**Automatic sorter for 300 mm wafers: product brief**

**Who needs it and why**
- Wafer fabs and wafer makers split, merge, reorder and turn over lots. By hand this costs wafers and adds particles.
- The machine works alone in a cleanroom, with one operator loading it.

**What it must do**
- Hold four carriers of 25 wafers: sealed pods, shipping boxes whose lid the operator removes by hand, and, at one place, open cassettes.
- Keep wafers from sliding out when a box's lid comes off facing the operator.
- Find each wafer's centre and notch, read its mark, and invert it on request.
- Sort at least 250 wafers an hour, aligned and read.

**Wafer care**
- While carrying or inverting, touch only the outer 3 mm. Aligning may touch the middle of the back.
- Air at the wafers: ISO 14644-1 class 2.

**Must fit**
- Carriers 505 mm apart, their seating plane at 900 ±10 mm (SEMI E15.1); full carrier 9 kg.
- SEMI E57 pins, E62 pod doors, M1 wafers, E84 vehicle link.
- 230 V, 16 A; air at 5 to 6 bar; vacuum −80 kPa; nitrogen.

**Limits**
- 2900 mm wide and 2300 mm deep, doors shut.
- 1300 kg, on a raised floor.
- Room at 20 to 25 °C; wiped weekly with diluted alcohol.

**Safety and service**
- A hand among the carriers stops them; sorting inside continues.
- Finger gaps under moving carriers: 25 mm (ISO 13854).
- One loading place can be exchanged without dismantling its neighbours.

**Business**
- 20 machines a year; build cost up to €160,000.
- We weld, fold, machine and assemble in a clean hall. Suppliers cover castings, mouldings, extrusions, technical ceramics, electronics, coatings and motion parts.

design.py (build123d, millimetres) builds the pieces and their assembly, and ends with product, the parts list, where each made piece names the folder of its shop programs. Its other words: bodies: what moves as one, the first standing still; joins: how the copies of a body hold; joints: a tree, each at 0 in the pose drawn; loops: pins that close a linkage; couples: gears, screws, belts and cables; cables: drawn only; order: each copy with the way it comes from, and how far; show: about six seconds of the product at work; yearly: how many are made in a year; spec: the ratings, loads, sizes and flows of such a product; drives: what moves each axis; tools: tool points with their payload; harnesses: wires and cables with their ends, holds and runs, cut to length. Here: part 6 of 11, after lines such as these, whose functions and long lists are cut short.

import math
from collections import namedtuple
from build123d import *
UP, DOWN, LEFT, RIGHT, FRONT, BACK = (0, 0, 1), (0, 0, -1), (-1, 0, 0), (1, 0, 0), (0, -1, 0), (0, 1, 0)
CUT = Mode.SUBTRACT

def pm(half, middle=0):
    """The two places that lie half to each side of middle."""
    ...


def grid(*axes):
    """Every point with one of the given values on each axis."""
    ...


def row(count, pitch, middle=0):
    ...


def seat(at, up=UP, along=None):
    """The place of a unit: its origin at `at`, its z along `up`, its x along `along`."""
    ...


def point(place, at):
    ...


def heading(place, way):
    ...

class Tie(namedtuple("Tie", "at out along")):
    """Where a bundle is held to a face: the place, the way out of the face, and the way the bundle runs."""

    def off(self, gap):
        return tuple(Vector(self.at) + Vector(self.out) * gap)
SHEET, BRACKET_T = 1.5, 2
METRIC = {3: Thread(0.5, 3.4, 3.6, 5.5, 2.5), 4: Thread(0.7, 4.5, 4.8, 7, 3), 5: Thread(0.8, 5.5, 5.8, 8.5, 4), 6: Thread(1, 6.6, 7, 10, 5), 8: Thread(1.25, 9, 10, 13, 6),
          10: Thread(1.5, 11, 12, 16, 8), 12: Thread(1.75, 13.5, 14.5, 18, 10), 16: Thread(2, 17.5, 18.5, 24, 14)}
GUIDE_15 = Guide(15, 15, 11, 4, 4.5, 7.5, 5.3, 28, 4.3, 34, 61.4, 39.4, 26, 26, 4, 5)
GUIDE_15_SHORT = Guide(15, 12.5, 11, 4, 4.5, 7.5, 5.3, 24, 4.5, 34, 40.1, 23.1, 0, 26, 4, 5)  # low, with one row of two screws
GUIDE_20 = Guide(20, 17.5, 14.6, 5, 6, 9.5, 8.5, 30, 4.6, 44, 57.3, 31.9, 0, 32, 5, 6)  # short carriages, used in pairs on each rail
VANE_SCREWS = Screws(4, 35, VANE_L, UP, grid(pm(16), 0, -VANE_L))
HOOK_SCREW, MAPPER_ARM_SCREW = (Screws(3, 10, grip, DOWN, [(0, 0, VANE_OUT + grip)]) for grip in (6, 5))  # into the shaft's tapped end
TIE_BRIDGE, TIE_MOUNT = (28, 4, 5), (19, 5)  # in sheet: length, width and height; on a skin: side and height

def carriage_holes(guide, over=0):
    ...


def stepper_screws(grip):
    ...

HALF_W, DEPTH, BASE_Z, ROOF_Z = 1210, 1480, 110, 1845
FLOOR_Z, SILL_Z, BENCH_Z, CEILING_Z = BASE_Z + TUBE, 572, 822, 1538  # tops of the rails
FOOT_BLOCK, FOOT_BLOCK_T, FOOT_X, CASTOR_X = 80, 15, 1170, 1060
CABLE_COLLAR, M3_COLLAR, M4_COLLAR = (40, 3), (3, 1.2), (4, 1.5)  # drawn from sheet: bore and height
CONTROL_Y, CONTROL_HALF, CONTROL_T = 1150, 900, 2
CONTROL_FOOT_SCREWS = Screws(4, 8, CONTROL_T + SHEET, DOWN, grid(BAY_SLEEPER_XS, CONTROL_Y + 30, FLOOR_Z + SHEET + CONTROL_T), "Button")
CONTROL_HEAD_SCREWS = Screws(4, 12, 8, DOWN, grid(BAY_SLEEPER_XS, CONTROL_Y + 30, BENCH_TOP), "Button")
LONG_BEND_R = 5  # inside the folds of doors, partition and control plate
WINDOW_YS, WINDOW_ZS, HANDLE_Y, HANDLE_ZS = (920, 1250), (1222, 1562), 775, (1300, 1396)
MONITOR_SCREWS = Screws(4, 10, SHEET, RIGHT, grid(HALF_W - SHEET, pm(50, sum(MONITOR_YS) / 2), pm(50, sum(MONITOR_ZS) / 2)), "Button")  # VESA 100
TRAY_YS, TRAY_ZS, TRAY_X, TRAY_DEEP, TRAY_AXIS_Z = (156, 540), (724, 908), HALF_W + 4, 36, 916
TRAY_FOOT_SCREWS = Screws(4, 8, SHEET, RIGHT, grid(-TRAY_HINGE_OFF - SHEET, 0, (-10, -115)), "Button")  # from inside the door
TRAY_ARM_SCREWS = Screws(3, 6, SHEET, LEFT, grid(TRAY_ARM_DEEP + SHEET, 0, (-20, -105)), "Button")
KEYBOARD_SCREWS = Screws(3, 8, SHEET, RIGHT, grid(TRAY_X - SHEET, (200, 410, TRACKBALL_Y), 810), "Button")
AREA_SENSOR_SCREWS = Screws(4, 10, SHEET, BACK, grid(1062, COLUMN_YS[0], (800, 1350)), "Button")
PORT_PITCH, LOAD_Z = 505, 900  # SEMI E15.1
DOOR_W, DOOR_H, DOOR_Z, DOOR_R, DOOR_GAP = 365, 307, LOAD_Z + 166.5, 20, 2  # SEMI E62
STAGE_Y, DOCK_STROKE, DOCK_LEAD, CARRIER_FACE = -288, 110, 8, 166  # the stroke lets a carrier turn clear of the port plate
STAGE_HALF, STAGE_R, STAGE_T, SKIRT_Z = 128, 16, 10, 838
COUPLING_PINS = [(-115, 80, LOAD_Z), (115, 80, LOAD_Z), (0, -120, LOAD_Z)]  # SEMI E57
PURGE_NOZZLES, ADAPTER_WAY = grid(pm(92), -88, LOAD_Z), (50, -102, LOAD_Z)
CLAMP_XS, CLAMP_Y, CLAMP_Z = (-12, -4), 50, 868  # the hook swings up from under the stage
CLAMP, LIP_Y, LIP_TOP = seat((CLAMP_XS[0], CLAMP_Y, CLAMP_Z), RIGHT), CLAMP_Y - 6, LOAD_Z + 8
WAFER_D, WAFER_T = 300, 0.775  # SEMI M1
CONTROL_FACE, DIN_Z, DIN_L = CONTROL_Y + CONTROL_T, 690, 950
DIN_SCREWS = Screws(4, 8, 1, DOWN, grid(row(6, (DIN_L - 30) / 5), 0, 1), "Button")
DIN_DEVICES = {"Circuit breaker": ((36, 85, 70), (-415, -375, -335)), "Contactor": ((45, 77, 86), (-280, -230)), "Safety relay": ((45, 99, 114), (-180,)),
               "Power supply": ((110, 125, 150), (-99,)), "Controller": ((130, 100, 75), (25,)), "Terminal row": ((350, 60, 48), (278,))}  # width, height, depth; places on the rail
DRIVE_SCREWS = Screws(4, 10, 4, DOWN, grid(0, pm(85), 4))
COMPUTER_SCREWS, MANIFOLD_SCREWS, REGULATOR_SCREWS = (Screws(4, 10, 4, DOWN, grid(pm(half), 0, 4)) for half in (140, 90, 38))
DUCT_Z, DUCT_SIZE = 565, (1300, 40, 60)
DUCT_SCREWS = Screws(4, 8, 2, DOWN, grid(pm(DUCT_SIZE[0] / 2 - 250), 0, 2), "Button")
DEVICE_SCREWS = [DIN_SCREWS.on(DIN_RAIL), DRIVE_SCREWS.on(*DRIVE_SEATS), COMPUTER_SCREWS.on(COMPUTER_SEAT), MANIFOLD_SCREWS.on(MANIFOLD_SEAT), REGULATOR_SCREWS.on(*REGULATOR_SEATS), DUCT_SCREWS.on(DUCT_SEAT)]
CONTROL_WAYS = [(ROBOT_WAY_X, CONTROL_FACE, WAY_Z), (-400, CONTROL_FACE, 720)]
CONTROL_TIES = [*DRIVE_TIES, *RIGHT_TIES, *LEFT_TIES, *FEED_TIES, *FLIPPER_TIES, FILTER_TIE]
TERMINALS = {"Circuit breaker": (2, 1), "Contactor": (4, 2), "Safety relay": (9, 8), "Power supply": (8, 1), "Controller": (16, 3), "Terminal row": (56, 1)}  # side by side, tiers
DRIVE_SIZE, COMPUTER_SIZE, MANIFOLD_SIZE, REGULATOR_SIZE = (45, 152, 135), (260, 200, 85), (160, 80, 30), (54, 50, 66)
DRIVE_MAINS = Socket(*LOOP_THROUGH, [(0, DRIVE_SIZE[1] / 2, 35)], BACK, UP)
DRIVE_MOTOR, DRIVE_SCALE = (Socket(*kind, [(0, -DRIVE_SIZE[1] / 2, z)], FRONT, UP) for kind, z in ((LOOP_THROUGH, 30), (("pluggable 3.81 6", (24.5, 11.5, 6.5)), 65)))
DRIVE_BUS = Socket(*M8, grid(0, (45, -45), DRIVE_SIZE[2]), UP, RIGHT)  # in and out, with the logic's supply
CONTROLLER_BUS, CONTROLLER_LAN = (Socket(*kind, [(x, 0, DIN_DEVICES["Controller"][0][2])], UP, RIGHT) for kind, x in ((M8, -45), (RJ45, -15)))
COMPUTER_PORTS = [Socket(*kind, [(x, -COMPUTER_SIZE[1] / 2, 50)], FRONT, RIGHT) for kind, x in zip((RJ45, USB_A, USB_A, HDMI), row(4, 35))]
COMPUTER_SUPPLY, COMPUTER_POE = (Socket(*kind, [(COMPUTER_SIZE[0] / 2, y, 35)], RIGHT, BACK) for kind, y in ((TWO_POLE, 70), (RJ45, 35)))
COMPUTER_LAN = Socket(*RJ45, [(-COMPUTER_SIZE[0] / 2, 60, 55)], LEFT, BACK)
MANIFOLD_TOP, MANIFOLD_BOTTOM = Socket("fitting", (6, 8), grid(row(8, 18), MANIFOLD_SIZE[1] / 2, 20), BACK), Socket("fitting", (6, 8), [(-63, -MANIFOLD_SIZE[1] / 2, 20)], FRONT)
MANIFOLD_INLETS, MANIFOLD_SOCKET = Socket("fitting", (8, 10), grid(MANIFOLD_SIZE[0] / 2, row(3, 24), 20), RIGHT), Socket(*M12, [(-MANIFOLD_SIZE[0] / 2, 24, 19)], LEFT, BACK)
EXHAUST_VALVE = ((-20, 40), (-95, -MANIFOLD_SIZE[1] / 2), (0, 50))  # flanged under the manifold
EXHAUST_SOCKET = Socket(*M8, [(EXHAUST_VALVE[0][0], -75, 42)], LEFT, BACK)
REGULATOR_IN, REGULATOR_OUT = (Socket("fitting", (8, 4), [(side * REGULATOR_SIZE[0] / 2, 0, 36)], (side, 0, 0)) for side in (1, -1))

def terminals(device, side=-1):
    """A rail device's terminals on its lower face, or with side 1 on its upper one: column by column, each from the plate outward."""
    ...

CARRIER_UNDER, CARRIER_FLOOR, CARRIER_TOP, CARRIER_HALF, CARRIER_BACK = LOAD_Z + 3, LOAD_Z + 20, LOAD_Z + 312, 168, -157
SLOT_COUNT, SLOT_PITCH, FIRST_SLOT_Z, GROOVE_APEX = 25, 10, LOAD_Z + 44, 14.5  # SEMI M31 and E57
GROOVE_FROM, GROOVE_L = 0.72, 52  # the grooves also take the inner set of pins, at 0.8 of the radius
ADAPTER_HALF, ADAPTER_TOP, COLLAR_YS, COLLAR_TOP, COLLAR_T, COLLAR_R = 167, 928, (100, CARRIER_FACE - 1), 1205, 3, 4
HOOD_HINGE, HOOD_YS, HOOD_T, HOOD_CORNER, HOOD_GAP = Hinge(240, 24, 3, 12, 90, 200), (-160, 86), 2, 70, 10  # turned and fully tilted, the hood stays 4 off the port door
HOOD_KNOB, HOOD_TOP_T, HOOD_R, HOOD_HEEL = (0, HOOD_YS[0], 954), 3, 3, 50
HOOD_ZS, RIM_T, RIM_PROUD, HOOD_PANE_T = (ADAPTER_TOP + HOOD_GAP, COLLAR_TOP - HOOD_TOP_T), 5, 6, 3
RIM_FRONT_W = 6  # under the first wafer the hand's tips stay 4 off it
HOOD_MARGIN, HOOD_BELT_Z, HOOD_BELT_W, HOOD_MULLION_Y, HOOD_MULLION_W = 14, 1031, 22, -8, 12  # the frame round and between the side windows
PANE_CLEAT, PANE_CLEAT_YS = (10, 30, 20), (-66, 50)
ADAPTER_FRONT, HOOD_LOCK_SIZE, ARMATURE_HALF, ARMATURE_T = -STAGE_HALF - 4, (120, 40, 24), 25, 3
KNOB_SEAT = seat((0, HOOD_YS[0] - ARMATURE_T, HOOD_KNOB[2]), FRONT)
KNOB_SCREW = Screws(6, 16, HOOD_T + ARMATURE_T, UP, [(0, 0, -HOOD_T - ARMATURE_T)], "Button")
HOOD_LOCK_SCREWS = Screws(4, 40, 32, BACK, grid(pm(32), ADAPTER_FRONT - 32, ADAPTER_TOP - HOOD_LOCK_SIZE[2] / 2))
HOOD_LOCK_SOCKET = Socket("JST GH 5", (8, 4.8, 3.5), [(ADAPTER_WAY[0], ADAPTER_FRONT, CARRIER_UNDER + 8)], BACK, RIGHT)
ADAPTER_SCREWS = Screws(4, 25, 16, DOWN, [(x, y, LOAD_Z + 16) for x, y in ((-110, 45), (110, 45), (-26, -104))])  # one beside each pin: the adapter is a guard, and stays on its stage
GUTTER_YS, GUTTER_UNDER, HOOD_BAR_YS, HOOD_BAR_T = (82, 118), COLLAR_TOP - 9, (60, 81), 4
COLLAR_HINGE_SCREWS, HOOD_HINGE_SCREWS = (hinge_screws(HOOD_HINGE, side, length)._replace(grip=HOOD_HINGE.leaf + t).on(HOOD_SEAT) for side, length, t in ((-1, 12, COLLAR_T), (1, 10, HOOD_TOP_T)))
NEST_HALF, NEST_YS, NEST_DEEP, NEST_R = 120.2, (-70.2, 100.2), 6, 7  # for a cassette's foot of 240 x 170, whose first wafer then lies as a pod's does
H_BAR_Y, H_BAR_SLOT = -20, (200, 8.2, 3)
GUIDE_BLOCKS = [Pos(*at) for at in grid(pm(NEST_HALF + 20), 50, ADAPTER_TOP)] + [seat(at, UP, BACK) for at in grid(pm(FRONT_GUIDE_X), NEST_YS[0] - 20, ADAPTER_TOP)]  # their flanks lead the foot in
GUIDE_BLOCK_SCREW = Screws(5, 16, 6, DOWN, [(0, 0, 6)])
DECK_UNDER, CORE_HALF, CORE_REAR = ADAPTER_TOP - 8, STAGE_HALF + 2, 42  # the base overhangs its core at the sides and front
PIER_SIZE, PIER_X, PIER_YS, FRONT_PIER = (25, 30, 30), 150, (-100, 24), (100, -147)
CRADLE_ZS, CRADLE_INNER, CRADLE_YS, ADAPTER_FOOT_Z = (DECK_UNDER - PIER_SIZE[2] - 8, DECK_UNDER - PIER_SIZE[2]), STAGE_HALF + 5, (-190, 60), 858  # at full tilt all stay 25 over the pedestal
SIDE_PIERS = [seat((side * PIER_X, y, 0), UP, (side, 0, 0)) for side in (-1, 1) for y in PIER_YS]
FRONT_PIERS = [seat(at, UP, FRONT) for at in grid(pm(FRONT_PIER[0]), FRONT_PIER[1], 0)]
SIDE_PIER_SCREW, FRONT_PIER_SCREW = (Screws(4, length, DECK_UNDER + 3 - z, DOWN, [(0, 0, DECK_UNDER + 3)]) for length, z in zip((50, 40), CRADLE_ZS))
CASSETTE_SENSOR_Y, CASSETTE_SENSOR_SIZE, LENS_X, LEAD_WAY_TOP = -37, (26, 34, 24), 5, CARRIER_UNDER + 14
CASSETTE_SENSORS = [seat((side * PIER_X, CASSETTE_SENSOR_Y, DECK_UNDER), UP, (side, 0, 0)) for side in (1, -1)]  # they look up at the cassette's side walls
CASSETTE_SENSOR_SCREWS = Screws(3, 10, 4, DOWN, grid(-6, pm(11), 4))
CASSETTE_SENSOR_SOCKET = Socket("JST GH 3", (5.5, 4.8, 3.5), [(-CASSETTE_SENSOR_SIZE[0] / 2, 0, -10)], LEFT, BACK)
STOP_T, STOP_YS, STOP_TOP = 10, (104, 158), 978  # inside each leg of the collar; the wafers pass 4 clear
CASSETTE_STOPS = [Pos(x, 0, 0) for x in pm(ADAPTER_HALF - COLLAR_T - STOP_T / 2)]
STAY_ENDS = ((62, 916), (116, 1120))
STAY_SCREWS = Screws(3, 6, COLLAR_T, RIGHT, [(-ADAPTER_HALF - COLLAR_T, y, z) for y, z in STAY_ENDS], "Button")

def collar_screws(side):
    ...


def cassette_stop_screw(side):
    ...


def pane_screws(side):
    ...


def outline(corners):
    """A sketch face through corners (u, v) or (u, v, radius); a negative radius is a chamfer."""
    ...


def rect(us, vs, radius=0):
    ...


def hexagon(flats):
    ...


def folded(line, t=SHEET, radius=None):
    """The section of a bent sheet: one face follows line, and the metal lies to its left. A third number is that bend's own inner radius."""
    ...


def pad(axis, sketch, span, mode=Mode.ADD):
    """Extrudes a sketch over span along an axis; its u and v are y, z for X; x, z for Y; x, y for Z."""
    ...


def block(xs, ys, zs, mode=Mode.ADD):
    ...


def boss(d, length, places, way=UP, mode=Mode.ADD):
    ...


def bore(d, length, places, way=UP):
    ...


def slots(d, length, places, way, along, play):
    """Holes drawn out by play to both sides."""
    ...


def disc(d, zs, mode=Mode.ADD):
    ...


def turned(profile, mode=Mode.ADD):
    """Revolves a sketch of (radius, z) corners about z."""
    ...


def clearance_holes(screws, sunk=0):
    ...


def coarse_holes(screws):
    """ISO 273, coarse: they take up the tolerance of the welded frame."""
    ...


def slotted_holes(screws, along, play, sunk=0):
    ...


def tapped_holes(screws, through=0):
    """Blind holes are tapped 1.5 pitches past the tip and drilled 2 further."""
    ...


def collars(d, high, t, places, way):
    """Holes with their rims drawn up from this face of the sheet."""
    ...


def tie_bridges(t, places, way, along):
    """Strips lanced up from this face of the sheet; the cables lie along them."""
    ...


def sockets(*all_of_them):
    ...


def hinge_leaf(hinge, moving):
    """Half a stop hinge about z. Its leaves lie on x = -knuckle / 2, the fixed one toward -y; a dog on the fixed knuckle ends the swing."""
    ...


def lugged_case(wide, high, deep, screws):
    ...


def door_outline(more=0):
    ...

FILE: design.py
# ---- Control bay
def make_control_plate():
    low, rear = FLOOR_Z + SHEET, CONTROL_Y + 45
    with BuildPart() as plate:
        pad("X", folded([(rear, BENCH_Z), (CONTROL_Y, BENCH_Z), (CONTROL_Y, low), (rear, low)], CONTROL_T, LONG_BEND_R), pm(CONTROL_HALF))
        coarse_holes(CONTROL_FOOT_SCREWS)
        collars(*M4_COLLAR, CONTROL_T, [(x, y, z - CONTROL_T) for x, y, z in CONTROL_HEAD_SCREWS.mouths], DOWN)
        collars(*M4_COLLAR, CONTROL_T, [(x, CONTROL_Y, z) for screws in DEVICE_SCREWS for x, _, z in screws.mouths], FRONT)
        collars(*CABLE_COLLAR, CONTROL_T, CONTROL_WAYS, BACK)
        tie_bridges(CONTROL_T, CONTROL_TIES, BACK, RIGHT)
    return plate.part


def make_mounting_rail():
    """Top-hat rail 35 x 7.5 to EN 60715."""
    with BuildPart() as rail:
        pad("X", folded([(-17.5, 6.5), (-13.5, 6.5), (-13.5, 0), (13.5, 0), (13.5, 6.5), (17.5, 6.5)], 1, 0.5), pm(DIN_L / 2))
        clearance_holes(DIN_SCREWS)
    return rail.part


def rail_device(name, *sides):
    (wide, high, deep), (count, _) = DIN_DEVICES[name][0], TERMINALS[name]
    with BuildPart() as device:
        block(pm(wide / 2), pm(high / 2), (3, deep - 18))
        block(pm(wide / 2), pm(high / 2 - 16), (3, deep))
        pad("X", [(-18.5, 3), (18.5, 3), (17, 6.45), (17.5, 6.45), (17.5, 7.5), (-17.5, 7.5), (-17.5, 6.45), (-17, 6.45)], pm(wide / 2), CUT)  # its catches
        bore(5, 6, grid(row(count, wide / count), pm(high / 2 - 12), deep - 18), DOWN)
        sockets(*(terminals(name, side) for side in sides))
    return device.part


def make_circuit_breaker():
    return rail_device("Circuit breaker", -1, 1)


def make_contactor():
    return rail_device("Contactor", -1, 1)


def make_safety_relay():
    return rail_device("Safety relay", -1)


def make_power_supply():
    return rail_device("Power supply", -1)


def make_controller():
    with BuildPart() as controller:
        add(rail_device("Controller", -1, 1))
        sockets(CONTROLLER_BUS, CONTROLLER_LAN)
    return controller.part


def make_terminal_row():
    return rail_device("Terminal row", -1, 1)


def make_servo_drive():
    with BuildPart() as case:
        lugged_case(*DRIVE_SIZE, DRIVE_SCREWS)
        sockets(DRIVE_MAINS, DRIVE_MOTOR, DRIVE_SCALE, DRIVE_BUS)
    return case.part


def make_computer():
    with BuildPart() as case:
        lugged_case(*COMPUTER_SIZE, COMPUTER_SCREWS)
        sockets(*COMPUTER_PORTS, COMPUTER_SUPPLY, COMPUTER_POE, COMPUTER_LAN)
        with Locations(*grid(row(20, 12), 0, 85)):
            Box(7, 200, 24, mode=CUT)
    return case.part


def make_valve_manifold():
    with BuildPart() as manifold:
        lugged_case(*MANIFOLD_SIZE, MANIFOLD_SCREWS)
        block(*EXHAUST_VALVE)
        boss(18, 35, [(sum(EXHAUST_VALVE[0]) / 2, EXHAUST_VALVE[1][0], 25)], FRONT)  # silencer
        sockets(MANIFOLD_TOP, MANIFOLD_BOTTOM, MANIFOLD_INLETS, MANIFOLD_SOCKET, EXHAUST_SOCKET)
        with Locations(*grid(row(8, 18), 0, 48)):
            Box(16, 76, 36)
    return manifold.part


def make_filter_regulator():
    with BuildPart() as unit:
        lugged_case(*REGULATOR_SIZE, REGULATOR_SCREWS)
        sockets(REGULATOR_IN, REGULATOR_OUT)
        boss(44, 110, [(0, 0, 36)], FRONT)  # bowl
        boss(36, 85, [(0, 0, 36)], BACK)  # knob
        disc(40, (66, 84))  # gauge
    return unit.part


def make_wiring_duct():
    long, wide, deep = DUCT_SIZE
    with BuildPart() as duct:
        block(pm(long / 2), pm(wide / 2), (0, deep))
        block(pm(long / 2), pm(wide / 2 - 2), (2, deep), CUT)
        with Locations(*grid(row(long // 50, 50), 0, deep)):
            Box(26, wide, 2 * (deep - 8), mode=CUT)
        with Locations(*grid(0, pm(wide / 2), deep - 5)):  # grooves for the lid's barbs
            Box(long, 1.4, 3, mode=CUT)
        slotted_holes(DUCT_SCREWS, RIGHT, 3)
    return duct.part


def make_duct_lid():
    long, wide, deep = DUCT_SIZE
    side = [(wide / 2, deep), (wide / 2, deep - 3.55), (wide / 2 - 0.5, deep - 3.55), (wide / 2, deep - 6), (wide / 2 + 1.2, deep - 6), (wide / 2 + 1.2, deep + 1.5)]
    with BuildPart() as lid:
        pad("X", side + [(-y, z) for y, z in side[::-1]], pm(long / 2))
    return lid.part


def make_earth_stud():
    with BuildPart() as stud:
        turned([(0, 0), (7, 0), (7, 3), (3, 3), (3, 20), (0, 20)])
    return stud.part


def make_earth_nut():
    with BuildPart() as nut:
        pad("Z", hexagon(10), (0, 5.2))
        disc(6, (0, 5.2), CUT)
    return nut.part


# ---- Carriers and adapter
def groove_ends():
    return [[Vector(GROOVE_FROM * x, GROOVE_FROM * y, z) + Vector(x, y).normalized() * run for run in (0, GROOVE_L)] for x, y, z in COUPLING_PINS]


def coupling_underside(top):
    """Three radial V grooves to SEMI E57, and the lip that the clamp hook comes down on."""
    for start, end in groove_ends():
        along = Plane(start, x_dir=(-end.Y, end.X, 0), z_dir=end - start)
        extrude(outline([(-GROOVE_APEX, 0), (GROOVE_APEX, 0), (0, GROOVE_APEX)]).moved(along.location), GROOVE_L, dir=along.z_dir, mode=CUT)
    for front, low in ((LIP_Y, LOAD_Z), (LIP_Y - 10, LIP_TOP)):
        pad("Z", rect(pm(9), (front, CLAMP_Y + 35), 5), (low, top), CUT)


def carrier_plan(less=0):
    half, back = CARRIER_HALF - less, CARRIER_BACK + less
    return [(-half, CARRIER_FACE), (-half, -70, 20), (-85, back, 20), (85, back, 20), (half, -70, 20), (half, CARRIER_FACE)]


def carrier_shell(less=0):
    """The roof is rounded at the sides and falls to the rear."""
    half, back, low, top = CARRIER_HALF - less, CARRIER_BACK + less, CARRIER_FLOOR if less else CARRIER_UNDER, CARRIER_TOP - less
    with BuildPart() as shell:
        pad("Z", carrier_plan(less), (low, top))
        pad("Y", [(-half, low), (half, low), (half, top, 22 - less), (-half, top, 22 - less)], (back, CARRIER_FACE), Mode.INTERSECT)
        pad("X", [(back - 1, top - 17), (-90, top + 1), (back - 1, top + 1)], pm(half + 1), CUT)
    return shell.part


def make_shipping_box():
    rim, face, belt, rib = CARRIER_FACE - 28, CARRIER_FACE - 1, CARRIER_TOP - 28, 3
    frame_half, frame_top, sill = DOOR_W / 2 + 5, DOOR_Z + DOOR_H / 2 + 5, CARRIER_FLOOR + 8
    flange_half, flange_top, rib_half, grip_y, grip_zs = frame_half + 7, frame_top + 7, CARRIER_HALF + 9, 32, (1030, 1150)
    with BuildPart() as box:
        add(carrier_shell())
        pad("Y", rect(pm(frame_half), (CARRIER_UNDER + 5, frame_top), 14), (rim, face))
        for y in (rim, face - rib):  # the door frame's two flanges, and the webs between them
            pad("Y", rect(pm(flange_half), (CARRIER_UNDER, flange_top), 20), (y, y + rib))
        for z in row(7, 42, DOOR_Z):
            block(pm(flange_half), (rim, face), pm(rib / 2, z))
        for x in row(7, 50):
            block(pm(rib / 2, x), (rim, face), (DOOR_Z, flange_top))
        for more, zs in ((7, (CARRIER_UNDER, CARRIER_UNDER + 7)), (4, pm(rib / 2, sill)), (4, pm(rib / 2, belt))):  # base plate and belts
            pad("Z", carrier_plan(-more), zs)
        for y in (-52, -16, 80, 112):  # side ribs
            pad("Y", [(-rib_half, CARRIER_UNDER), (rib_half, CARRIER_UNDER), (rib_half, belt, -8), (-rib_half, belt, -8)], pm(rib / 2, y))
        for z in (985, 1090):
            for ys in ((-52, -16), (80, rim)):
                block(pm(rib_half), ys, pm(rib / 2, z))
        for y in pm(16, grip_y):
            block(pm(rib_half), pm(rib / 2, y), (sill, grip_zs[0] + rib))
        pad("X", rect(pm(36, grip_y), grip_zs, 18), pm(frame_half))  # grips, each with the boss for a handle
        for side in (-1, 1):
            pad("X", rect(pm(36 - rib, grip_y), (grip_zs[0] + rib, grip_zs[1] - rib), 18 - rib), (side * CARRIER_HALF, side * frame_half), CUT)
            boss(40, 12, [(side * CARRIER_HALF, grip_y, sum(grip_zs) / 2)], (side, 0, 0))
            bore(40 - 2 * rib, 12, [(side * CARRIER_HALF, grip_y, sum(grip_zs) / 2)], (side, 0, 0))
            for x, y in ((108, -133), (148, -91)):  # pillars on the rear facets
                boss(10, belt - sill, [(side * x, y, sill)])
            block(pm(4, side * 62), (CARRIER_BACK - 3.5, CARRIER_BACK + 1), (sill, belt))  # the rear window's frame
        for z in (985, 1150):
            block(pm(62), (CARRIER_BACK - 3, CARRIER_BACK + 1), pm(rib / 2, z))
        for x in (*pm(55), *pm(115)):  # stacking ribs on the roof
            pad("X", [(-80, CARRIER_TOP - 1), (rim, CARRIER_TOP - 1), (rim, CARRIER_TOP + 8), (-60, CARRIER_TOP + 8)], pm(rib / 2, x))
        for y in row(3, 65, 20):
            block(pm(115), pm(rib / 2, y), (CARRIER_TOP - 1, CARRIER_TOP + 8))
        add(carrier_shell(rib), mode=CUT)
        pad("Y", door_outline(1), (rim + rib, CARRIER_FACE), CUT)
        for x in pm(75):  # pockets for the lid's latches
            block(pm(15, x), (rim + 10, rim + 18), (CARRIER_UNDER, frame_top), CUT)
        comb = [(CARRIER_HALF - 2, FIRST_SLOT_Z - 2)]
        for z in row(SLOT_COUNT, SLOT_PITCH, FIRST_SLOT_Z + SLOT_PITCH * (SLOT_COUNT - 1) / 2):
            comb += [(140, z - 2), (140, z), (151.5, z), (151.5, z + SLOT_PITCH - 2)]
        comb.append((CARRIER_HALF - 2, comb[-1][1]))
        for side in (-1, 1):
            pad("Y", [(side * x, z) for x, z in comb], pm(55))
            pad("Z", outline(rect((WAFER_D / 2 + 0.3, 171.5), pm(2))).moved(Rot(0, 0, side * 36 - 90)), (CARRIER_FLOOR, comb[-1][1]))  # rear stops keep the wafers within 0.5 of the axis, SEMI M31
        coupling_underside(CARRIER_FLOOR - 3)
    return box.part


def both_sides(corners):
    """An outline from its right half."""
    return corners + [(-c[0], *c[1:]) for c in corners[::-1]]


def make_adapter_base():
    half, narrow, (step, rear), front = ADAPTER_HALF, ADAPTER_HALF - COLLAR_T, COLLAR_YS, ADAPTER_FRONT
    notch, beyond = HOOD_LOCK_SIZE[0] / 2 + 9, half + 20
    with BuildPart() as base:
        pad("Z", both_sides([(notch, front, 8.5), (notch, HOOD_YS[0], 3), (half - 28, HOOD_YS[0], 6), (half, front, 6), (half, step - 10), (narrow, step - 3, 10), (narrow, rear)]), (CARRIER_UNDER, ADAPTER_TOP))
        pad("Z", both_sides([(beyond, -beyond), (beyond, CORE_REAR), (CORE_HALF, CORE_REAR, 9), (CORE_HALF, front, STAGE_R)]), (CARRIER_UNDER, DECK_UNDER), CUT)
        pad("Z", rect(pm(NEST_HALF), NEST_YS, NEST_R), (ADAPTER_TOP - NEST_DEEP, ADAPTER_TOP), CUT)
        slots(*H_BAR_SLOT[1:], [(0, H_BAR_Y, ADAPTER_TOP - NEST_DEEP)], DOWN, RIGHT, H_BAR_SLOT[0] / 2)
        coupling_underside(ADAPTER_TOP)
        for ends in groove_ends():  # round, as the cutter leaves them
            for at, side in zip(ends, (1, -1)):
                flank = outline([(0, 0), (GROOVE_APEX, 0), (0, GROOVE_APEX)]).moved(seat(at, UP, (-side * at.Y, side * at.X, 0)) * Plane.XZ.location)
                revolve(flank, Axis(at, UP), 180, mode=CUT)
        block(pm(7, ADAPTER_WAY[0]), (front - 10, CASSETTE_SENSOR_Y), (CARRIER_UNDER, LEAD_WAY_TOP), CUT)  # ways for the leads of lock and sensors
        block(pm(CORE_HALF + 1), pm(7, CASSETTE_SENSOR_Y), (CARRIER_UNDER, LEAD_WAY_TOP), CUT)
        bore(8, ADAPTER_TOP - DECK_UNDER, [point(place, (LENS_X, 0, 0)) for place in CASSETTE_SENSORS])
        clearance_holes(CASSETTE_SENSOR_SCREWS.on(*CASSETTE_SENSORS), 4)
        clearance_holes(SIDE_PIER_SCREW._replace(grip=3).on(*SIDE_PIERS, *FRONT_PIERS), 5)
        clearance_holes(ADAPTER_SCREWS, ADAPTER_TOP - LOAD_Z - ADAPTER_SCREWS.grip)
        for screws in (collar_screws(-1), collar_screws(1), STAY_SCREWS, HOOD_LOCK_SCREWS, GUIDE_BLOCK_SCREW.on(*GUIDE_BLOCKS)):
            tapped_holes(screws)
    return base.part


def make_adapter_pier():
    wide, long, _ = PIER_SIZE
    with BuildPart() as pier:
        block(pm(wide / 2), pm(long / 2), (CRADLE_ZS[1], DECK_UNDER))
        clearance_holes(SIDE_PIER_SCREW)
    return pier.part


def make_adapter_cradle():
    """The lower deck: it lies round the stage's skirt and guards the sensors, and the adapter is carried by it."""
    (nose, rear), half, front = CRADLE_YS, ADAPTER_HALF, HOOD_YS[0] - 5
    with BuildPart() as cradle:
        pad("Z", both_sides([(55, nose, 20), (80, front, 20), (half - 30, front, 8), (half, front + 30, 8), (half, rear, 8), (CRADLE_INNER, rear, 4), (CRADLE_INNER, -CRADLE_INNER, STAGE_R)]), CRADLE_ZS)
        clearance_holes(SIDE_PIER_SCREW.on(*SIDE_PIERS))
        tapped_holes(FRONT_PIER_SCREW.on(*FRONT_PIERS), CRADLE_ZS[1] - CRADLE_ZS[0])
    return cradle.part


def make_adapter_foot():
    """The adapter stands on four at the bench; their bevels lead it over the stage."""
    inner, outer = CRADLE_INNER - PIER_X, PIER_SIZE[0] / 2 + 2.5
    with BuildPart() as foot:
        pad("Y", [(inner, ADAPTER_FOOT_Z, -8), (outer, ADAPTER_FOOT_Z, -3), (outer, CRADLE_ZS[0]), (inner, CRADLE_ZS[0])], pm(PIER_SIZE[1] / 2 - 1))
        tapped_holes(SIDE_PIER_SCREW)
    return foot.part


def make_cassette_sensor():
    wide, long, high = CASSETTE_SENSOR_SIZE
    with BuildPart() as sensor:
        pad("Z", rect(pm(wide / 2), pm(long / 2), 3), (-high, 0))
        boss(7, 5, [(LENS_X, 0, 0)])
        boss(5, 1.5, grid(wide / 2, pm(8), -8), RIGHT)  # lamp and teach button
        tapped_holes(CASSETTE_SENSOR_SCREWS)
        sockets(CASSETTE_SENSOR_SOCKET)
    return sensor.part


def make_cassette_stop():
    """The cassette's side walls stand against the pair; its bevel leads them down."""
    front, rear = STOP_YS
    with BuildPart() as stop:
        pad("X", [(front, ADAPTER_TOP), (rear, ADAPTER_TOP), (rear, STOP_TOP, 4), (front, STOP_TOP, -12)], pm(STOP_T / 2))
        tapped_holes(cassette_stop_screw(1).on(CASSETTE_STOPS[0]), STOP_T)
    return stop.part


def make_cassette_guide():
    with BuildPart() as guide:
        pad("Y", [(-20, 0), (20, 0), (20, 4), (14, 12), (-14, 12), (-20, 4)], pm(14))  # it stays 4 under the first wafer
        clearance_holes(GUIDE_BLOCK_SCREW, 6)
    return guide.part


def make_adapter_collar():
    low = CARRIER_UNDER + 5
    with BuildPart() as collar:
        pad("Y", folded([(ADAPTER_HALF, low), (ADAPTER_HALF, COLLAR_TOP), (-ADAPTER_HALF, COLLAR_TOP), (-ADAPTER_HALF, low)], COLLAR_T, COLLAR_R), COLLAR_YS)
        for side in (-1, 1):
            clearance_holes(collar_screws(side))
            clearance_holes(cassette_stop_screw(side))
        tapped_holes(STAY_SCREWS, COLLAR_T)
        clearance_holes(COLLAR_HINGE_SCREWS)
    return collar.part


def make_collar_stay():
    with BuildPart() as stay:
        with BuildSketch(Plane.YZ.offset(-ADAPTER_HALF - COLLAR_T)):
            SlotCenterPoint(tuple((a + b) / 2 for a, b in zip(*STAY_ENDS)), STAY_ENDS[0], 14)
        extrude(amount=COLLAR_T)
        clearance_holes(STAY_SCREWS)
    return stay.part


def hood_plan(radius):
    front, rear = HOOD_YS
    side = [(ADAPTER_HALF - HOOD_CORNER, front, radius), (ADAPTER_HALF, front + HOOD_CORNER, radius), (ADAPTER_HALF, rear, 0)]
    return [(-x, y, r) for x, y, r in side[::-1]] + side


def hood_side(inset, top):
    """A side's flat up to this height, so far inside its edges; its lower rear corner is cut away."""
    front, rear, low = HOOD_YS[0] + HOOD_CORNER + inset, HOOD_YS[1] - inset, HOOD_ZS[0] + inset
    heel = HOOD_HEEL - inset * (2 - math.sqrt(2))
    return [(front, low, 5), (rear - heel, low, 5), (rear, low + heel, 5), (rear, top, 5), (front, top, 5)]


def make_hood_wall():
    """A frame folded from one sheet: plain front and corners, and three windows in each side."""
    (low, top), rear, across = HOOD_ZS, HOOD_YS[1], pm(ADAPTER_HALF)
    belt, mullion = pm(HOOD_BELT_W / 2, HOOD_BELT_Z), pm(HOOD_MULLION_W / 2, HOOD_MULLION_Y)
    (front, sill, r), *heel, _ = hood_side(HOOD_MARGIN, belt[0])
    with BuildPart() as wall:
        pad("Z", folded(hood_plan(HOOD_R), HOOD_T), HOOD_ZS)
        pad("X", [(rear - HOOD_HEEL, low), (rear, low), (rear, low + HOOD_HEEL)], across, CUT)
        pad("X", rect((front, rear - HOOD_MARGIN), (belt[1], top - HOOD_MARGIN), r), across, CUT)
        pad("X", rect((front, mullion[0]), (sill, belt[0]), r), across, CUT)
        pad("X", [(mullion[1], sill, r), *heel, (mullion[1], belt[0], r)], across, CUT)
        clearance_holes(KNOB_SCREW.on(KNOB_SEAT))
        for side in (-1, 1):
            clearance_holes(pane_screws(side))
    return wall.part


def make_hood_rim():
    """It stiffens the open edge, and stands proud at the sides and corners."""
    front, heel, outer, inner = HOOD_YS[0], HOOD_YS[1] - HOOD_HEEL, ADAPTER_HALF + RIM_PROUD, ADAPTER_HALF - HOOD_T - HOOD_PANE_T
    corner = HOOD_CORNER - 2.5
    with BuildPart() as rim:
        pad("Z", both_sides([(outer - corner, front, 8), (outer, front + corner, 8), (outer, heel, 4), (inner, heel, 2), (inner, front + RIM_FRONT_W + corner, 5), (inner - corner, front + RIM_FRONT_W, 5)]), (HOOD_ZS[0] - RIM_T, HOOD_ZS[0]))
    return rim.part


def make_hood_pane():
    with BuildPart() as pane:
        pad("X", hood_side(HOOD_MARGIN / 2 - 2, HOOD_ZS[1] - 6), pm(HOOD_PANE_T / 2))
        bore(4, HOOD_PANE_T, grid(-HOOD_PANE_T / 2, PANE_CLEAT_YS, HOOD_BELT_Z), RIGHT)
    return pane.part


def make_pane_cleat():
    """It takes a pane's screw, outside the hood's belt."""
    thick, long, high = PANE_CLEAT
    with BuildPart() as cleat:
        block(pm(long / 2), pm(high / 2), (0, thick))
        tapped_holes(pane_screws(1)._replace(way=UP, heads=[(0, 0, -pane_screws(1).grip)]))
    return cleat.part


def make_hood_top():
    with BuildPart() as top:
        pad("Z", hood_plan(HOOD_R + HOOD_T), (COLLAR_TOP - HOOD_TOP_T, COLLAR_TOP))
        clearance_holes(HOOD_HINGE_SCREWS)
    return top.part


def make_hood_bar():
    """The hinge's screws clamp the hood's top between leaf and bar"""
    under = COLLAR_TOP - HOOD_TOP_T
    with BuildPart() as bar:
        pad("Z", rect(pm(HOOD_HINGE.length / 2), HOOD_BAR_YS, 3), (under - HOOD_BAR_T, under))
        tapped_holes(HOOD_HINGE_SCREWS, HOOD_BAR_T)
    return bar.part


def make_hinge_gutter():
    """It shuts the slot between hood and collar, and its trough keeps the knuckle's dust off the wafers"""
    (front, rear), step, lip, top = GUTTER_YS, COLLAR_YS[0] + 1, COLLAR_TOP - HOOD_TOP_T - 0.5, COLLAR_TOP - COLLAR_T
    with BuildPart() as gutter:
        pad("X", [(front, GUTTER_UNDER), (rear, GUTTER_UNDER), (rear, top), (step, top), (step, lip), (front, lip)], pm(WAFER_D / 2 + 5))
        pad("Z", rect(pm(WAFER_D / 2), (front + 2, step), 5), (GUTTER_UNDER + 2, lip), CUT)
        tapped_holes(COLLAR_HINGE_SCREWS, top - GUTTER_UNDER)
    return gutter.part


def make_hood_lock():
    """The hood shuts on its pole face, which reads and locks it"""
    wide, deep, high = HOOD_LOCK_SIZE
    with BuildPart() as lock:
        pad("Z", rect(pm(wide / 2), (ADAPTER_FRONT - deep, ADAPTER_FRONT), 3), (ADAPTER_TOP - high, ADAPTER_TOP))
        clearance_holes(HOOD_LOCK_SCREWS, deep)
        sockets(HOOD_LOCK_SOCKET)
    return lock.part


def make_hood_armature():
    """The knob clamps its tab, and its foot lies under the hood's rim"""
    wall, edge, toe, top = HOOD_YS[0], ADAPTER_TOP + HOOD_GAP, ADAPTER_FRONT - HOOD_LOCK_SIZE[1], HOOD_KNOB[2] + 12
    with BuildPart() as armature:
        pad("X", [(toe, ADAPTER_TOP), (wall + 5, ADAPTER_TOP), (wall + 5, edge - RIM_T), (wall, edge - RIM_T), (wall, top), (wall - ARMATURE_T, top), (wall - ARMATURE_T, edge, 2), (toe, edge, 2)], pm(ARMATURE_HALF))
        clearance_holes(KNOB_SCREW.on(KNOB_SEAT))
    return armature.part


def make_hood_knob():
    with BuildPart() as knob:
        turned([(0, 0), (11, 0), (11, 14), (21, 20, 4), (21, 42, 8), (0, 42)])
        tapped_holes(KNOB_SCREW, 14)
    return knob.part

def make_hood_hinge_fixed():
    return hinge_leaf(HOOD_HINGE, False)


def make_hood_hinge_moving():
    return hinge_leaf(HOOD_HINGE, True)


# ---- The parts list, kept as the machine is put together
PIECES, PLACES, STAGE_LOOMS, BODIES = {}, {}, {}, {"frame": []}
JOINS, JOINTS, LOOPS, COUPLES, DRIVES, TOOLS, MATES, FLOWS, HARNESSES, ORDER = ([] for _ in range(10))
STAINLESS, ALUMINIUM = "stainless steel 304", "aluminium 6061-T6"
MIRROR, SATIN, ANODISED = "polished stainless steel", "stainless steel", "anodised aluminium"
SCREW_STANDARDS = {"Cap": "ISO4762", "Button": "ISO7380", "Set": "ISO4026"}
HERE = (Location(),)


def made(material, finish, *names, **more):
    for name in names:
        PIECES[name] = {"folder": name.lower().replace(" ", "_"), "material": material, "finish": finish, **more}


def bought(name, what, material, finish, grams, **more):
    PIECES[name] = {"bought": what, "material": material, "finish": finish, "grams": grams, **more}


def threads(d, depth, mouths, way, male=False, pitch=None):
    return [{"male": male, "d": d, "pitch": pitch or METRIC[d].pitch, "from": list(m), "to": list(Vector(m) + Vector(way) * depth)} for m in mouths]


def bought_guide(name, guide, length):
    what = f"profile rail and carriage {guide.width}, {'standard' if guide.bx else 'short and preloaded'}, {length} long, cleanroom grease"
    per_mm, grams = {GUIDE_15: (1.45, 180), GUIDE_15_SHORT: (1.25, 90), GUIDE_20: (2.21, 250)}[guide]
    bought(f"{name} rail", what, "bearing steel", "ground steel", round(per_mm * length))
    bought(f"{name} carriage", what, "bearing steel", "ground steel", grams, threads=threads(guide.thread, guide.deep, carriage_holes(guide), DOWN))


def bought_pulley(name, what, hole, hub, grams):
    bought(name, what, "aluminium", "aluminium", grams, threads=threads(3, (hub - hole) / 2, [(hub / 2, 0, 13.5)], LEFT))


def last(name, back=0):
    """The copy of a piece that was fitted last, or so many before it."""
    return f"{name}-{len(PLACES[name]) - back}"


class Body:
    """What moves as one, with the place of the module in whose coordinates its pieces are given."""

    def __init__(self, name, place=Location()):
        self.name, self.place = name, place

    def at(self, place):
        return Body(self.name, self.place * place)

    def copies(self, piece, places=HERE):
        names = []
        for place in places:
            PLACES.setdefault(piece, []).append(self.place * (place if isinstance(place, Location) else Pos(*place)))
            names.append(last(piece))
        BODIES.setdefault(self.name, []).extend(names)
        return names

    def step(self, names, way, travel):
        return {"put": names, "from": heading(self.place, way), "travel": travel}

    def put(self, piece, way, travel, places=HERE, **joins):
        """The step that fits copies of a piece; press="Plate-1" and the like join each to one copy or several."""
        names = self.copies(piece, places)
        JOINS.extend([name, other, how] for how, others in joins.items() for other in ([others] if isinstance(others, str) else others) for name in names)
        return self.step(names, way, travel)

    def unit(self, piece, way, travel, places, *others, **joins):
        """The step that fits a bought unit: its own piece and (body, piece) for each further part."""
        step = self.put(piece, way, travel, places, **joins)
        for body, part in others:
            step["put"] = step["put"] + Body(body.name, self.place).copies(part, places)
        return step

    def screw(self, screws):
        """Set screws, and screws in what moves, go in with a low-outgassing threadlocker that isn't listed"""
        size = f"M{screws.d}x{screws.length}"
        name = f"{screws.kind} screw {size}"
        PIECES[name] = {"bought": f"{SCREW_STANDARDS[screws.kind]} {size}", "material": "stainless steel A2", "finish": SATIN}
        out = tuple(-v for v in screws.way)
        return self.put(name, out, screws.length + screws.d + 4, [seat(head, out) for head in screws.heads])

    def lead(self, piece, path, places=HERE, **joins):
        """The step for a piece that goes in by several straight moves."""
        return {"put": self.put(piece, UP, 0, places, **joins)["put"], "path": [heading(self.place, move) for move in path]}

    def wind(self, piece, place, how="wound"):
        """An endless belt is slipped on slack and then tensioned; "wound" is the nearest word"""
        return {"put": self.copies(piece, [place]), "in_place": how}

    def group(self, name, steps, way, travel):
        return [{"group": name, "steps": steps}, self.step([f"@{name}"], way, travel)]

    def joint(self, kind, moves, at, axis, span=None, **more):
        """The joint is named after the body that it moves."""
        JOINTS.append({"name": moves.name, "type": kind, "on": self.name, "moves": moves.name, "at": point(self.place, at), "axis": heading(self.place, axis),
                       **({"range": list(span)} if span else {}), **more})


def copy_of(name):
    """A copy's name and place; a piece's name stands for the copy that was fitted last."""
    copy = last(name) if name in PLACES else name
    piece, number = copy.rsplit("-", 1)
    return copy, PLACES[piece][int(number) - 1]


NET_COLOURS = {"+24V": "brown", "GND": "blue", "+5V": "red", "+3V3": "orange", "PE": "green-yellow", "L": "brown", "N": "blue"}
SIGNAL_COLOURS = ("black", "white", "grey", "pink", "green", "yellow", "violet")
HOSES = {2: "PU hose 2x1.2", 3: "PU hose 3x2", 4: "PU hose 4x2.5", 6: "PU hose 6x4", 8: "PU hose 8x5"}
SLACK = 0.003  # of a straight run between two holds


class Harness:
    """Wires, cables and hoses that are laid as one tree. Sockets and ties are given in their pieces' coordinates, other places in the body's.

    An end lists its nets pin by pin, and a line takes the first free pin of its net.
    """

    def __init__(self, name, body, **more):
        self.body, self.nets, self.taken, self.later = body, {}, set(), {}
        self.card = {"name": name, **more, "ends": {}, "holds": {}, "runs": [], "wires": [], "cables": []}
        HARNESSES.append(self.card)

    def plug(self, key, board, ref, nets, **more):
        self.nets[key], self.card["ends"][key] = nets, {"board": copy_of(board)[0], "ref": ref, **self.later, **more}
        return key

    def end(self, key, piece, socket, nets, **more):
        copy, place = copy_of(piece)
        mouths = [point(place, at) for at in socket.mouths]
        more |= {"row": heading(place, socket.row)} if socket.row else {}
        more |= {"pins": {str(k): at for k, at in enumerate(mouths, 1)}} if len(mouths) > 1 else {}
        self.nets[key] = nets
        self.card["ends"][key] = {"on": copy, "by": socket.by, "at": [sum(axis) / len(mouths) for axis in zip(*mouths)], "out": heading(place, socket.out), **self.later, **more}
        return key

    def tie(self, key, piece, tie, gap, tape=False):
        """gap: from the face to the bundle's middle."""
        copy, place = copy_of(piece)
        self.card["holds"][key] = {**({"by": "tape", "on": copy} if tape else {"tie": copy}), "at": point(place, tie.off(gap)), "along": heading(place, tie.along), **self.later}
        return key

    def tape(self, key, piece, at, out, along, gap):
        return self.tie(key, piece, Tie(at, out, along), gap, True)

    def line(self, key, piece, places, out, along, *gaps, tape=False):
        """Holds in a straight row, with the lengths between them; the last gap serves for the rest."""
        via = []
        for k, at in enumerate(places):
            via += [round(math.dist(places[k - 1], at) * (1 + SLACK), 1), self.tie(f"{key} {k + 1}", piece, Tie(at, out, along), gaps[:k + 1][-1], tape)]
        return via[1:]

    def bridges(self, key, piece, places, out, along, *bundles):
        return self.line(key, piece, places, out, along, *(TIE_BRIDGE[2] + d / 2 for d in bundles))

    def fork(self, key, at, along):
        self.card["holds"][key] = {"at": point(self.body.place, at), "along": heading(self.body.place, along)}
        return key

    def run(self, *via, **more):
        """Ends and holds in turn, each with the free length to the next and the points by which the fitter leads it."""
        via = [point(self.body.place, item) if isinstance(item, tuple) else item for item in via]
        self.card["runs"].append({"via": via, **more} if more else via)

    def pin(self, key, net):
        pins = [str(k) for k, name in enumerate(self.nets[key], 1) if name == net]
        pin = next((pin for pin in pins if (key, pin) not in self.taken), pins[-1])
        self.taken.add((key, pin))
        return pin

    def cores(self, first, second, nets, amps):
        """Without nets: all that the second end has."""
        colours = iter(SIGNAL_COLOURS * 2)
        return [[net, self.pin(first, net.split(">")[0]), self.pin(second, net.split(">")[-1]), NET_COLOURS.get(net.split("_")[0]) or next(colours), amps] for net in nets or self.nets[second] if net]

    def wires(self, first, second, size, amps, nets=None):
        self.card["wires"] += [[net, f"{first}.{a}", f"{second}.{b}", f"{size} {colour}", amps] for net, a, b, colour, _ in self.cores(first, second, nets, amps)]

    def cable(self, first, second, kind, d, amps, nets=None):
        cores = self.cores(first, second, nets, amps)
        self.card["cables"].append({"kind": f"{len(cores)}x{kind}" if cores else kind, "d": d, "from": first, "to": second, **({"cores": cores} if cores else {"amps": amps})})

    def hoses(self, first, second, d, nets=None):
        self.card["cables"] += [{"kind": HOSES[d], "d": d, "from": first, "to": second, "cores": [[net, a, b, "blue", 0]]} for net, a, b, *_ in self.cores(first, second, nets, 0)]


def both_ways(valve):
    return [f"{valve}_A", f"{valve}_B"]


def drive(body, case, output, rated, peak, speed, brake=False, **more):
    DRIVES.append({"joint": body.name, "by": [case, output], "rated": rated, "peak": peak, "speed": speed, "brake": brake, **more})


def fit_shaft(fixed, rotor, housing, bearing, zs, shaft, travel):
    """The shaft is pressed into the upper bearing while a tube backs its inner ring through the empty lower seat. The lower bearing follows under a sleeve that bears on both its rings."""
    def fit_bearing(way, z):
        return fixed.unit(f"{bearing} outer", way, 40, [(0, 0, z)], (rotor, f"{bearing} inner"), press=last(housing))

    steps = [fit_bearing(UP, zs[1]), rotor.put(shaft, UP, travel, press=last(f"{bearing} inner")), fit_bearing(DOWN, zs[0])]
    JOINS.append([last(f"{bearing} inner"), last(shaft), "press"])
    return steps


def fit_vane(on, name, place, piece, screw, span, **more):
    """A vane actuator with the piece screwed on its D shaft. A set screw is driven at the bench, as its hub ends up inside a bore."""
    fixed = on.at(place)
    rotor = Body(name, fixed.place)
    actuator, hub, screws = fixed.unit("Vane case", DOWN, 15, HERE, (rotor, "Vane shaft")), [rotor.put(piece, UP, 30), rotor.screw(screw)], fixed.screw(VANE_SCREWS)
    fixed.joint("hinge", rotor, (0, 0, 0), UP, span, **more)
    drive(rotor, last("Vane case"), last("Vane shaft"), 0.7, 0.85, 180)
    return [*fixed.group(name, [actuator, *hub], DOWN, 45), screws] if screw.kind == "Set" else [actuator, screws, *hub]


VANE = "air vane rotary actuator size 20, angle stops, through ports, shaft end tapped M3, two end switches, 0.7 N m at 5 bar"
bought("Vane case", VANE, "aluminium", "aluminium", 95)
bought("Vane shaft", VANE, "stainless steel", SATIN, 8, threads=threads(3, 5.75, MAPPER_ARM_SCREW.mouths, DOWN))
NEMA_17_THREADS = threads(3, 4.5, stepper_screws(0).heads, DOWN)


# ---- Cabinet
FRAME = Body("frame")
made(STAINLESS, MIRROR, "Right corner post", "Left corner post", "Left middle post", "Left rear post", "Button post", "Right rear post", "Front base rail", "Header", "Mullion", "Bowed cover", "Bow end", "Filler panel",
     "Left front panel", "Left rear panel", "Rear panel", "Bay panel", "Service plate", "Console door", "Service door", "Access panel", "Keyboard tray", "Keyboard housing", "Scanner shelf", "Sensor column", "Guard gusset")
made(STAINLESS, SATIN, "Front top rail", "Middle base rail", "Middle bench rail", "Rear base rail", "Rear bench rail", "Rear ceiling rail", "Rear top rail", "Front side rail", "Peg rail", "Sill rail", "Rear side rail",
     "Sleeper", "Bay sleeper", "Joist", "Foot block", "Corner plate", "Chamber floor", "Partition", "Bay floor", "Ceiling", "Ceiling wing", "Roof", "Panel peg", "Port ledge", "Door stiffener")
made(ALUMINIUM, ANODISED, "Station bench")
made("aluminium 6063-T6", ANODISED, "Guard rear upright", "Guard front upright", "Guard top rail", "Guard bottom rail")
made("aluminium 5052-H32", "#1d2b55 paint", "Button strip")
made("PC ESD", "clear", "Guard pane", "Door window")
bought("Levelling foot", "stainless levelling foot M16 x 90, base 80, 1000 kg", "stainless steel", SATIN, 505, threads=threads(16, 90, [(0, 0, 34)], UP, True))
bought("Cabinet castor", "low heavy-duty swivel castor 65 x 50, cast nylon wheel, stem M16, 700 kg", "stainless steel", SATIN, 900, threads=threads(16, FOOT_BLOCK_T - 0.5, [(0, 0, 0)], UP, True))
bought("Fan filter unit", "fan filter unit 1175 x 575 with gasket, ULPA U15, 980 m3/h, 230 V 150 W", "aluminium", "aluminium", 26000)
bought("Ionizer bar", "pulsed ionizer bar 2020 with silicon emitters, 24 V 8 W", "ABS", "white plastic", 2300)
bought("Isolator", "main isolator 25 A, two poles, lockable, front flange", "PA6", "red plastic", 130)
bought("Mains gland", "nickel-plated cable gland M20 for 8 to 12", "brass", "chrome", 45, threads=threads(20, 8, [(0, 0, 0)], DOWN, True, 1.5))
bought("Bulkhead union", "push-in bulkhead union for 8 tube, M14", "stainless steel", SATIN, 24, threads=threads(14, 20, [(0, 0, 0)], DOWN, True, 1))
for leaf in ("fixed", "moving"):
    bought(f"Door hinge {leaf}", "stainless hinge 70 x 60, one leaf to weld on and one slotted for M4, with a stop at 170 degrees", STAINLESS, SATIN, 90)
    bought(f"Tray hinge {leaf}", "stainless locking hinge bracket 160, a sprung bolt locks it at 0 and 90 degrees, button release, 30 N m", STAINLESS, SATIN, 230)
PIECES["Tray hinge fixed"]["threads"] = threads(4, 8, TRAY_FOOT_SCREWS.mouths, RIGHT)
PIECES["Tray hinge moving"]["threads"] = threads(3, 6, TRAY_ARM_SCREWS.mouths, LEFT)
made(STAINLESS, SATIN, "Armature pad")
made(ALUMINIUM, ANODISED, "Keyboard ledge")
bought("Door handle", "bow handle 96, tapped M4", "PA6", "black plastic", 22, threads=threads(4, 10, grid(HALF_W, HANDLE_Y, HANDLE_ZS), RIGHT))
bought("Interlock switch", "coded magnetic guard lock, two channels, holds 500 N, latches 30 N without power, 24 V 6 W", "PBT", "red plastic", 380)
bought("Interlock magnet", "coded magnet and armature for a guard lock", "steel", "red plastic", 190)
MONITOR_UNIT, TRACKBALL_UNIT, LOCK_UNIT = "touch monitor 17 inch with USB hub, VESA 100, 24 V 20 W", "trackball, USB", "snap-in cam lock 19, long tongue"
bought("Monitor", MONITOR_UNIT, "ABS", "black plastic", 2400, threads=threads(4, 10, [(HALF_W, y, z) for _, y, z in MONITOR_SCREWS.heads], RIGHT))
bought("Monitor screen", MONITOR_UNIT, "glass", "#85848c plastic", 430)
bought("Keyboard", "compact keyboard, USB", "ABS", "black plastic", 600, threads=threads(3, 8, [(TRAY_X, y, z) for _, y, z in KEYBOARD_SCREWS.heads[:2]], RIGHT))
bought("Trackball case", TRACKBALL_UNIT, "ABS", "light grey plastic", 140, threads=threads(3, 8, [(TRAY_X, *KEYBOARD_SCREWS.heads[2][1:])], RIGHT))
bought("Trackball", TRACKBALL_UNIT, "ABS", "#8c1420 plastic", 13)
bought("Scanner cradle", "charging stand for a bar code reader, USB", "ABS", "black plastic", 180, threads=threads(4, 10, grid(pm(40), 0, 0), UP))
bought("Hand scanner", "radio bar code reader", "ABS", "black plastic", 210)
bought("Tie mount", "cable tie mount 19 x 19, to bond or for an M3 screw", "PA6", "white plastic", 1)
bought("Lead bush", "snap-in cable bushing 40", "PA6", "black plastic", 3)
bought("Panel pull", "snap-in flush pull 112 x 58", "ABS", "black plastic", 35)
bought("Lock barrel", LOCK_UNIT, "zinc", "chrome", 40)
bought("Lock tongue", LOCK_UNIT, "zinc", "chrome", 45)
STOP_UNIT, STATION_UNIT, TOWER_UNIT = "emergency stop 22, mushroom 40, two NC contacts, with shroud", "emergency stop station, stainless, two NC contacts", "signal tower 42, four LED segments, 24 V 5 W"
bought("Stop shroud", STOP_UNIT, "PA6", "yellow plastic", 60)
bought("Stop mushroom", STOP_UNIT, "PA6", "red plastic", 20)
bought("Stop station", STATION_UNIT, "stainless steel", MIRROR, 750)
bought("Stop station lid", STATION_UNIT, "PC", "#1d2b55 plastic", 28)
bought("Station mushroom", STATION_UNIT, "PA6", "red plastic", 20)
for colour in ("White", "Green"):
    bought(f"{colour} button", f"snap-in lit push button 16, {colour.lower()}, 24 V", "PC", f"{colour.lower()} plastic", 9)
bought("Area sensor", "time-of-flight safety sensor bar with taught contours and four field inputs, 570 high, range 2.4 m, 24 V", "aluminium", "black paint", 700, threads=threads(4, 10, [(x, y + SHEET, z) for x, y, z in AREA_SENSOR_SCREWS.heads], BACK))
bought("End sensor", "time-of-flight safety sensor bar, two channels, 570 high, range 0.6 m, 24 V", "aluminium", "black paint", 550)
bought("Dome camera", "dome camera on its bracket, PoE 4 W", "PC", "white plastic", 300)
bought("Tower stem", TOWER_UNIT, "ABS", "white plastic", 170)
TOWER_COLOURS = {"Blue": "#1583c8", "Green": "#14a878", "Amber": "#f0b81e", "Red": "#d81e3c"}
for colour, shade in TOWER_COLOURS.items():
    bought(f"{colour} lamp", TOWER_UNIT, "PC", f"{shade} plastic", 40)
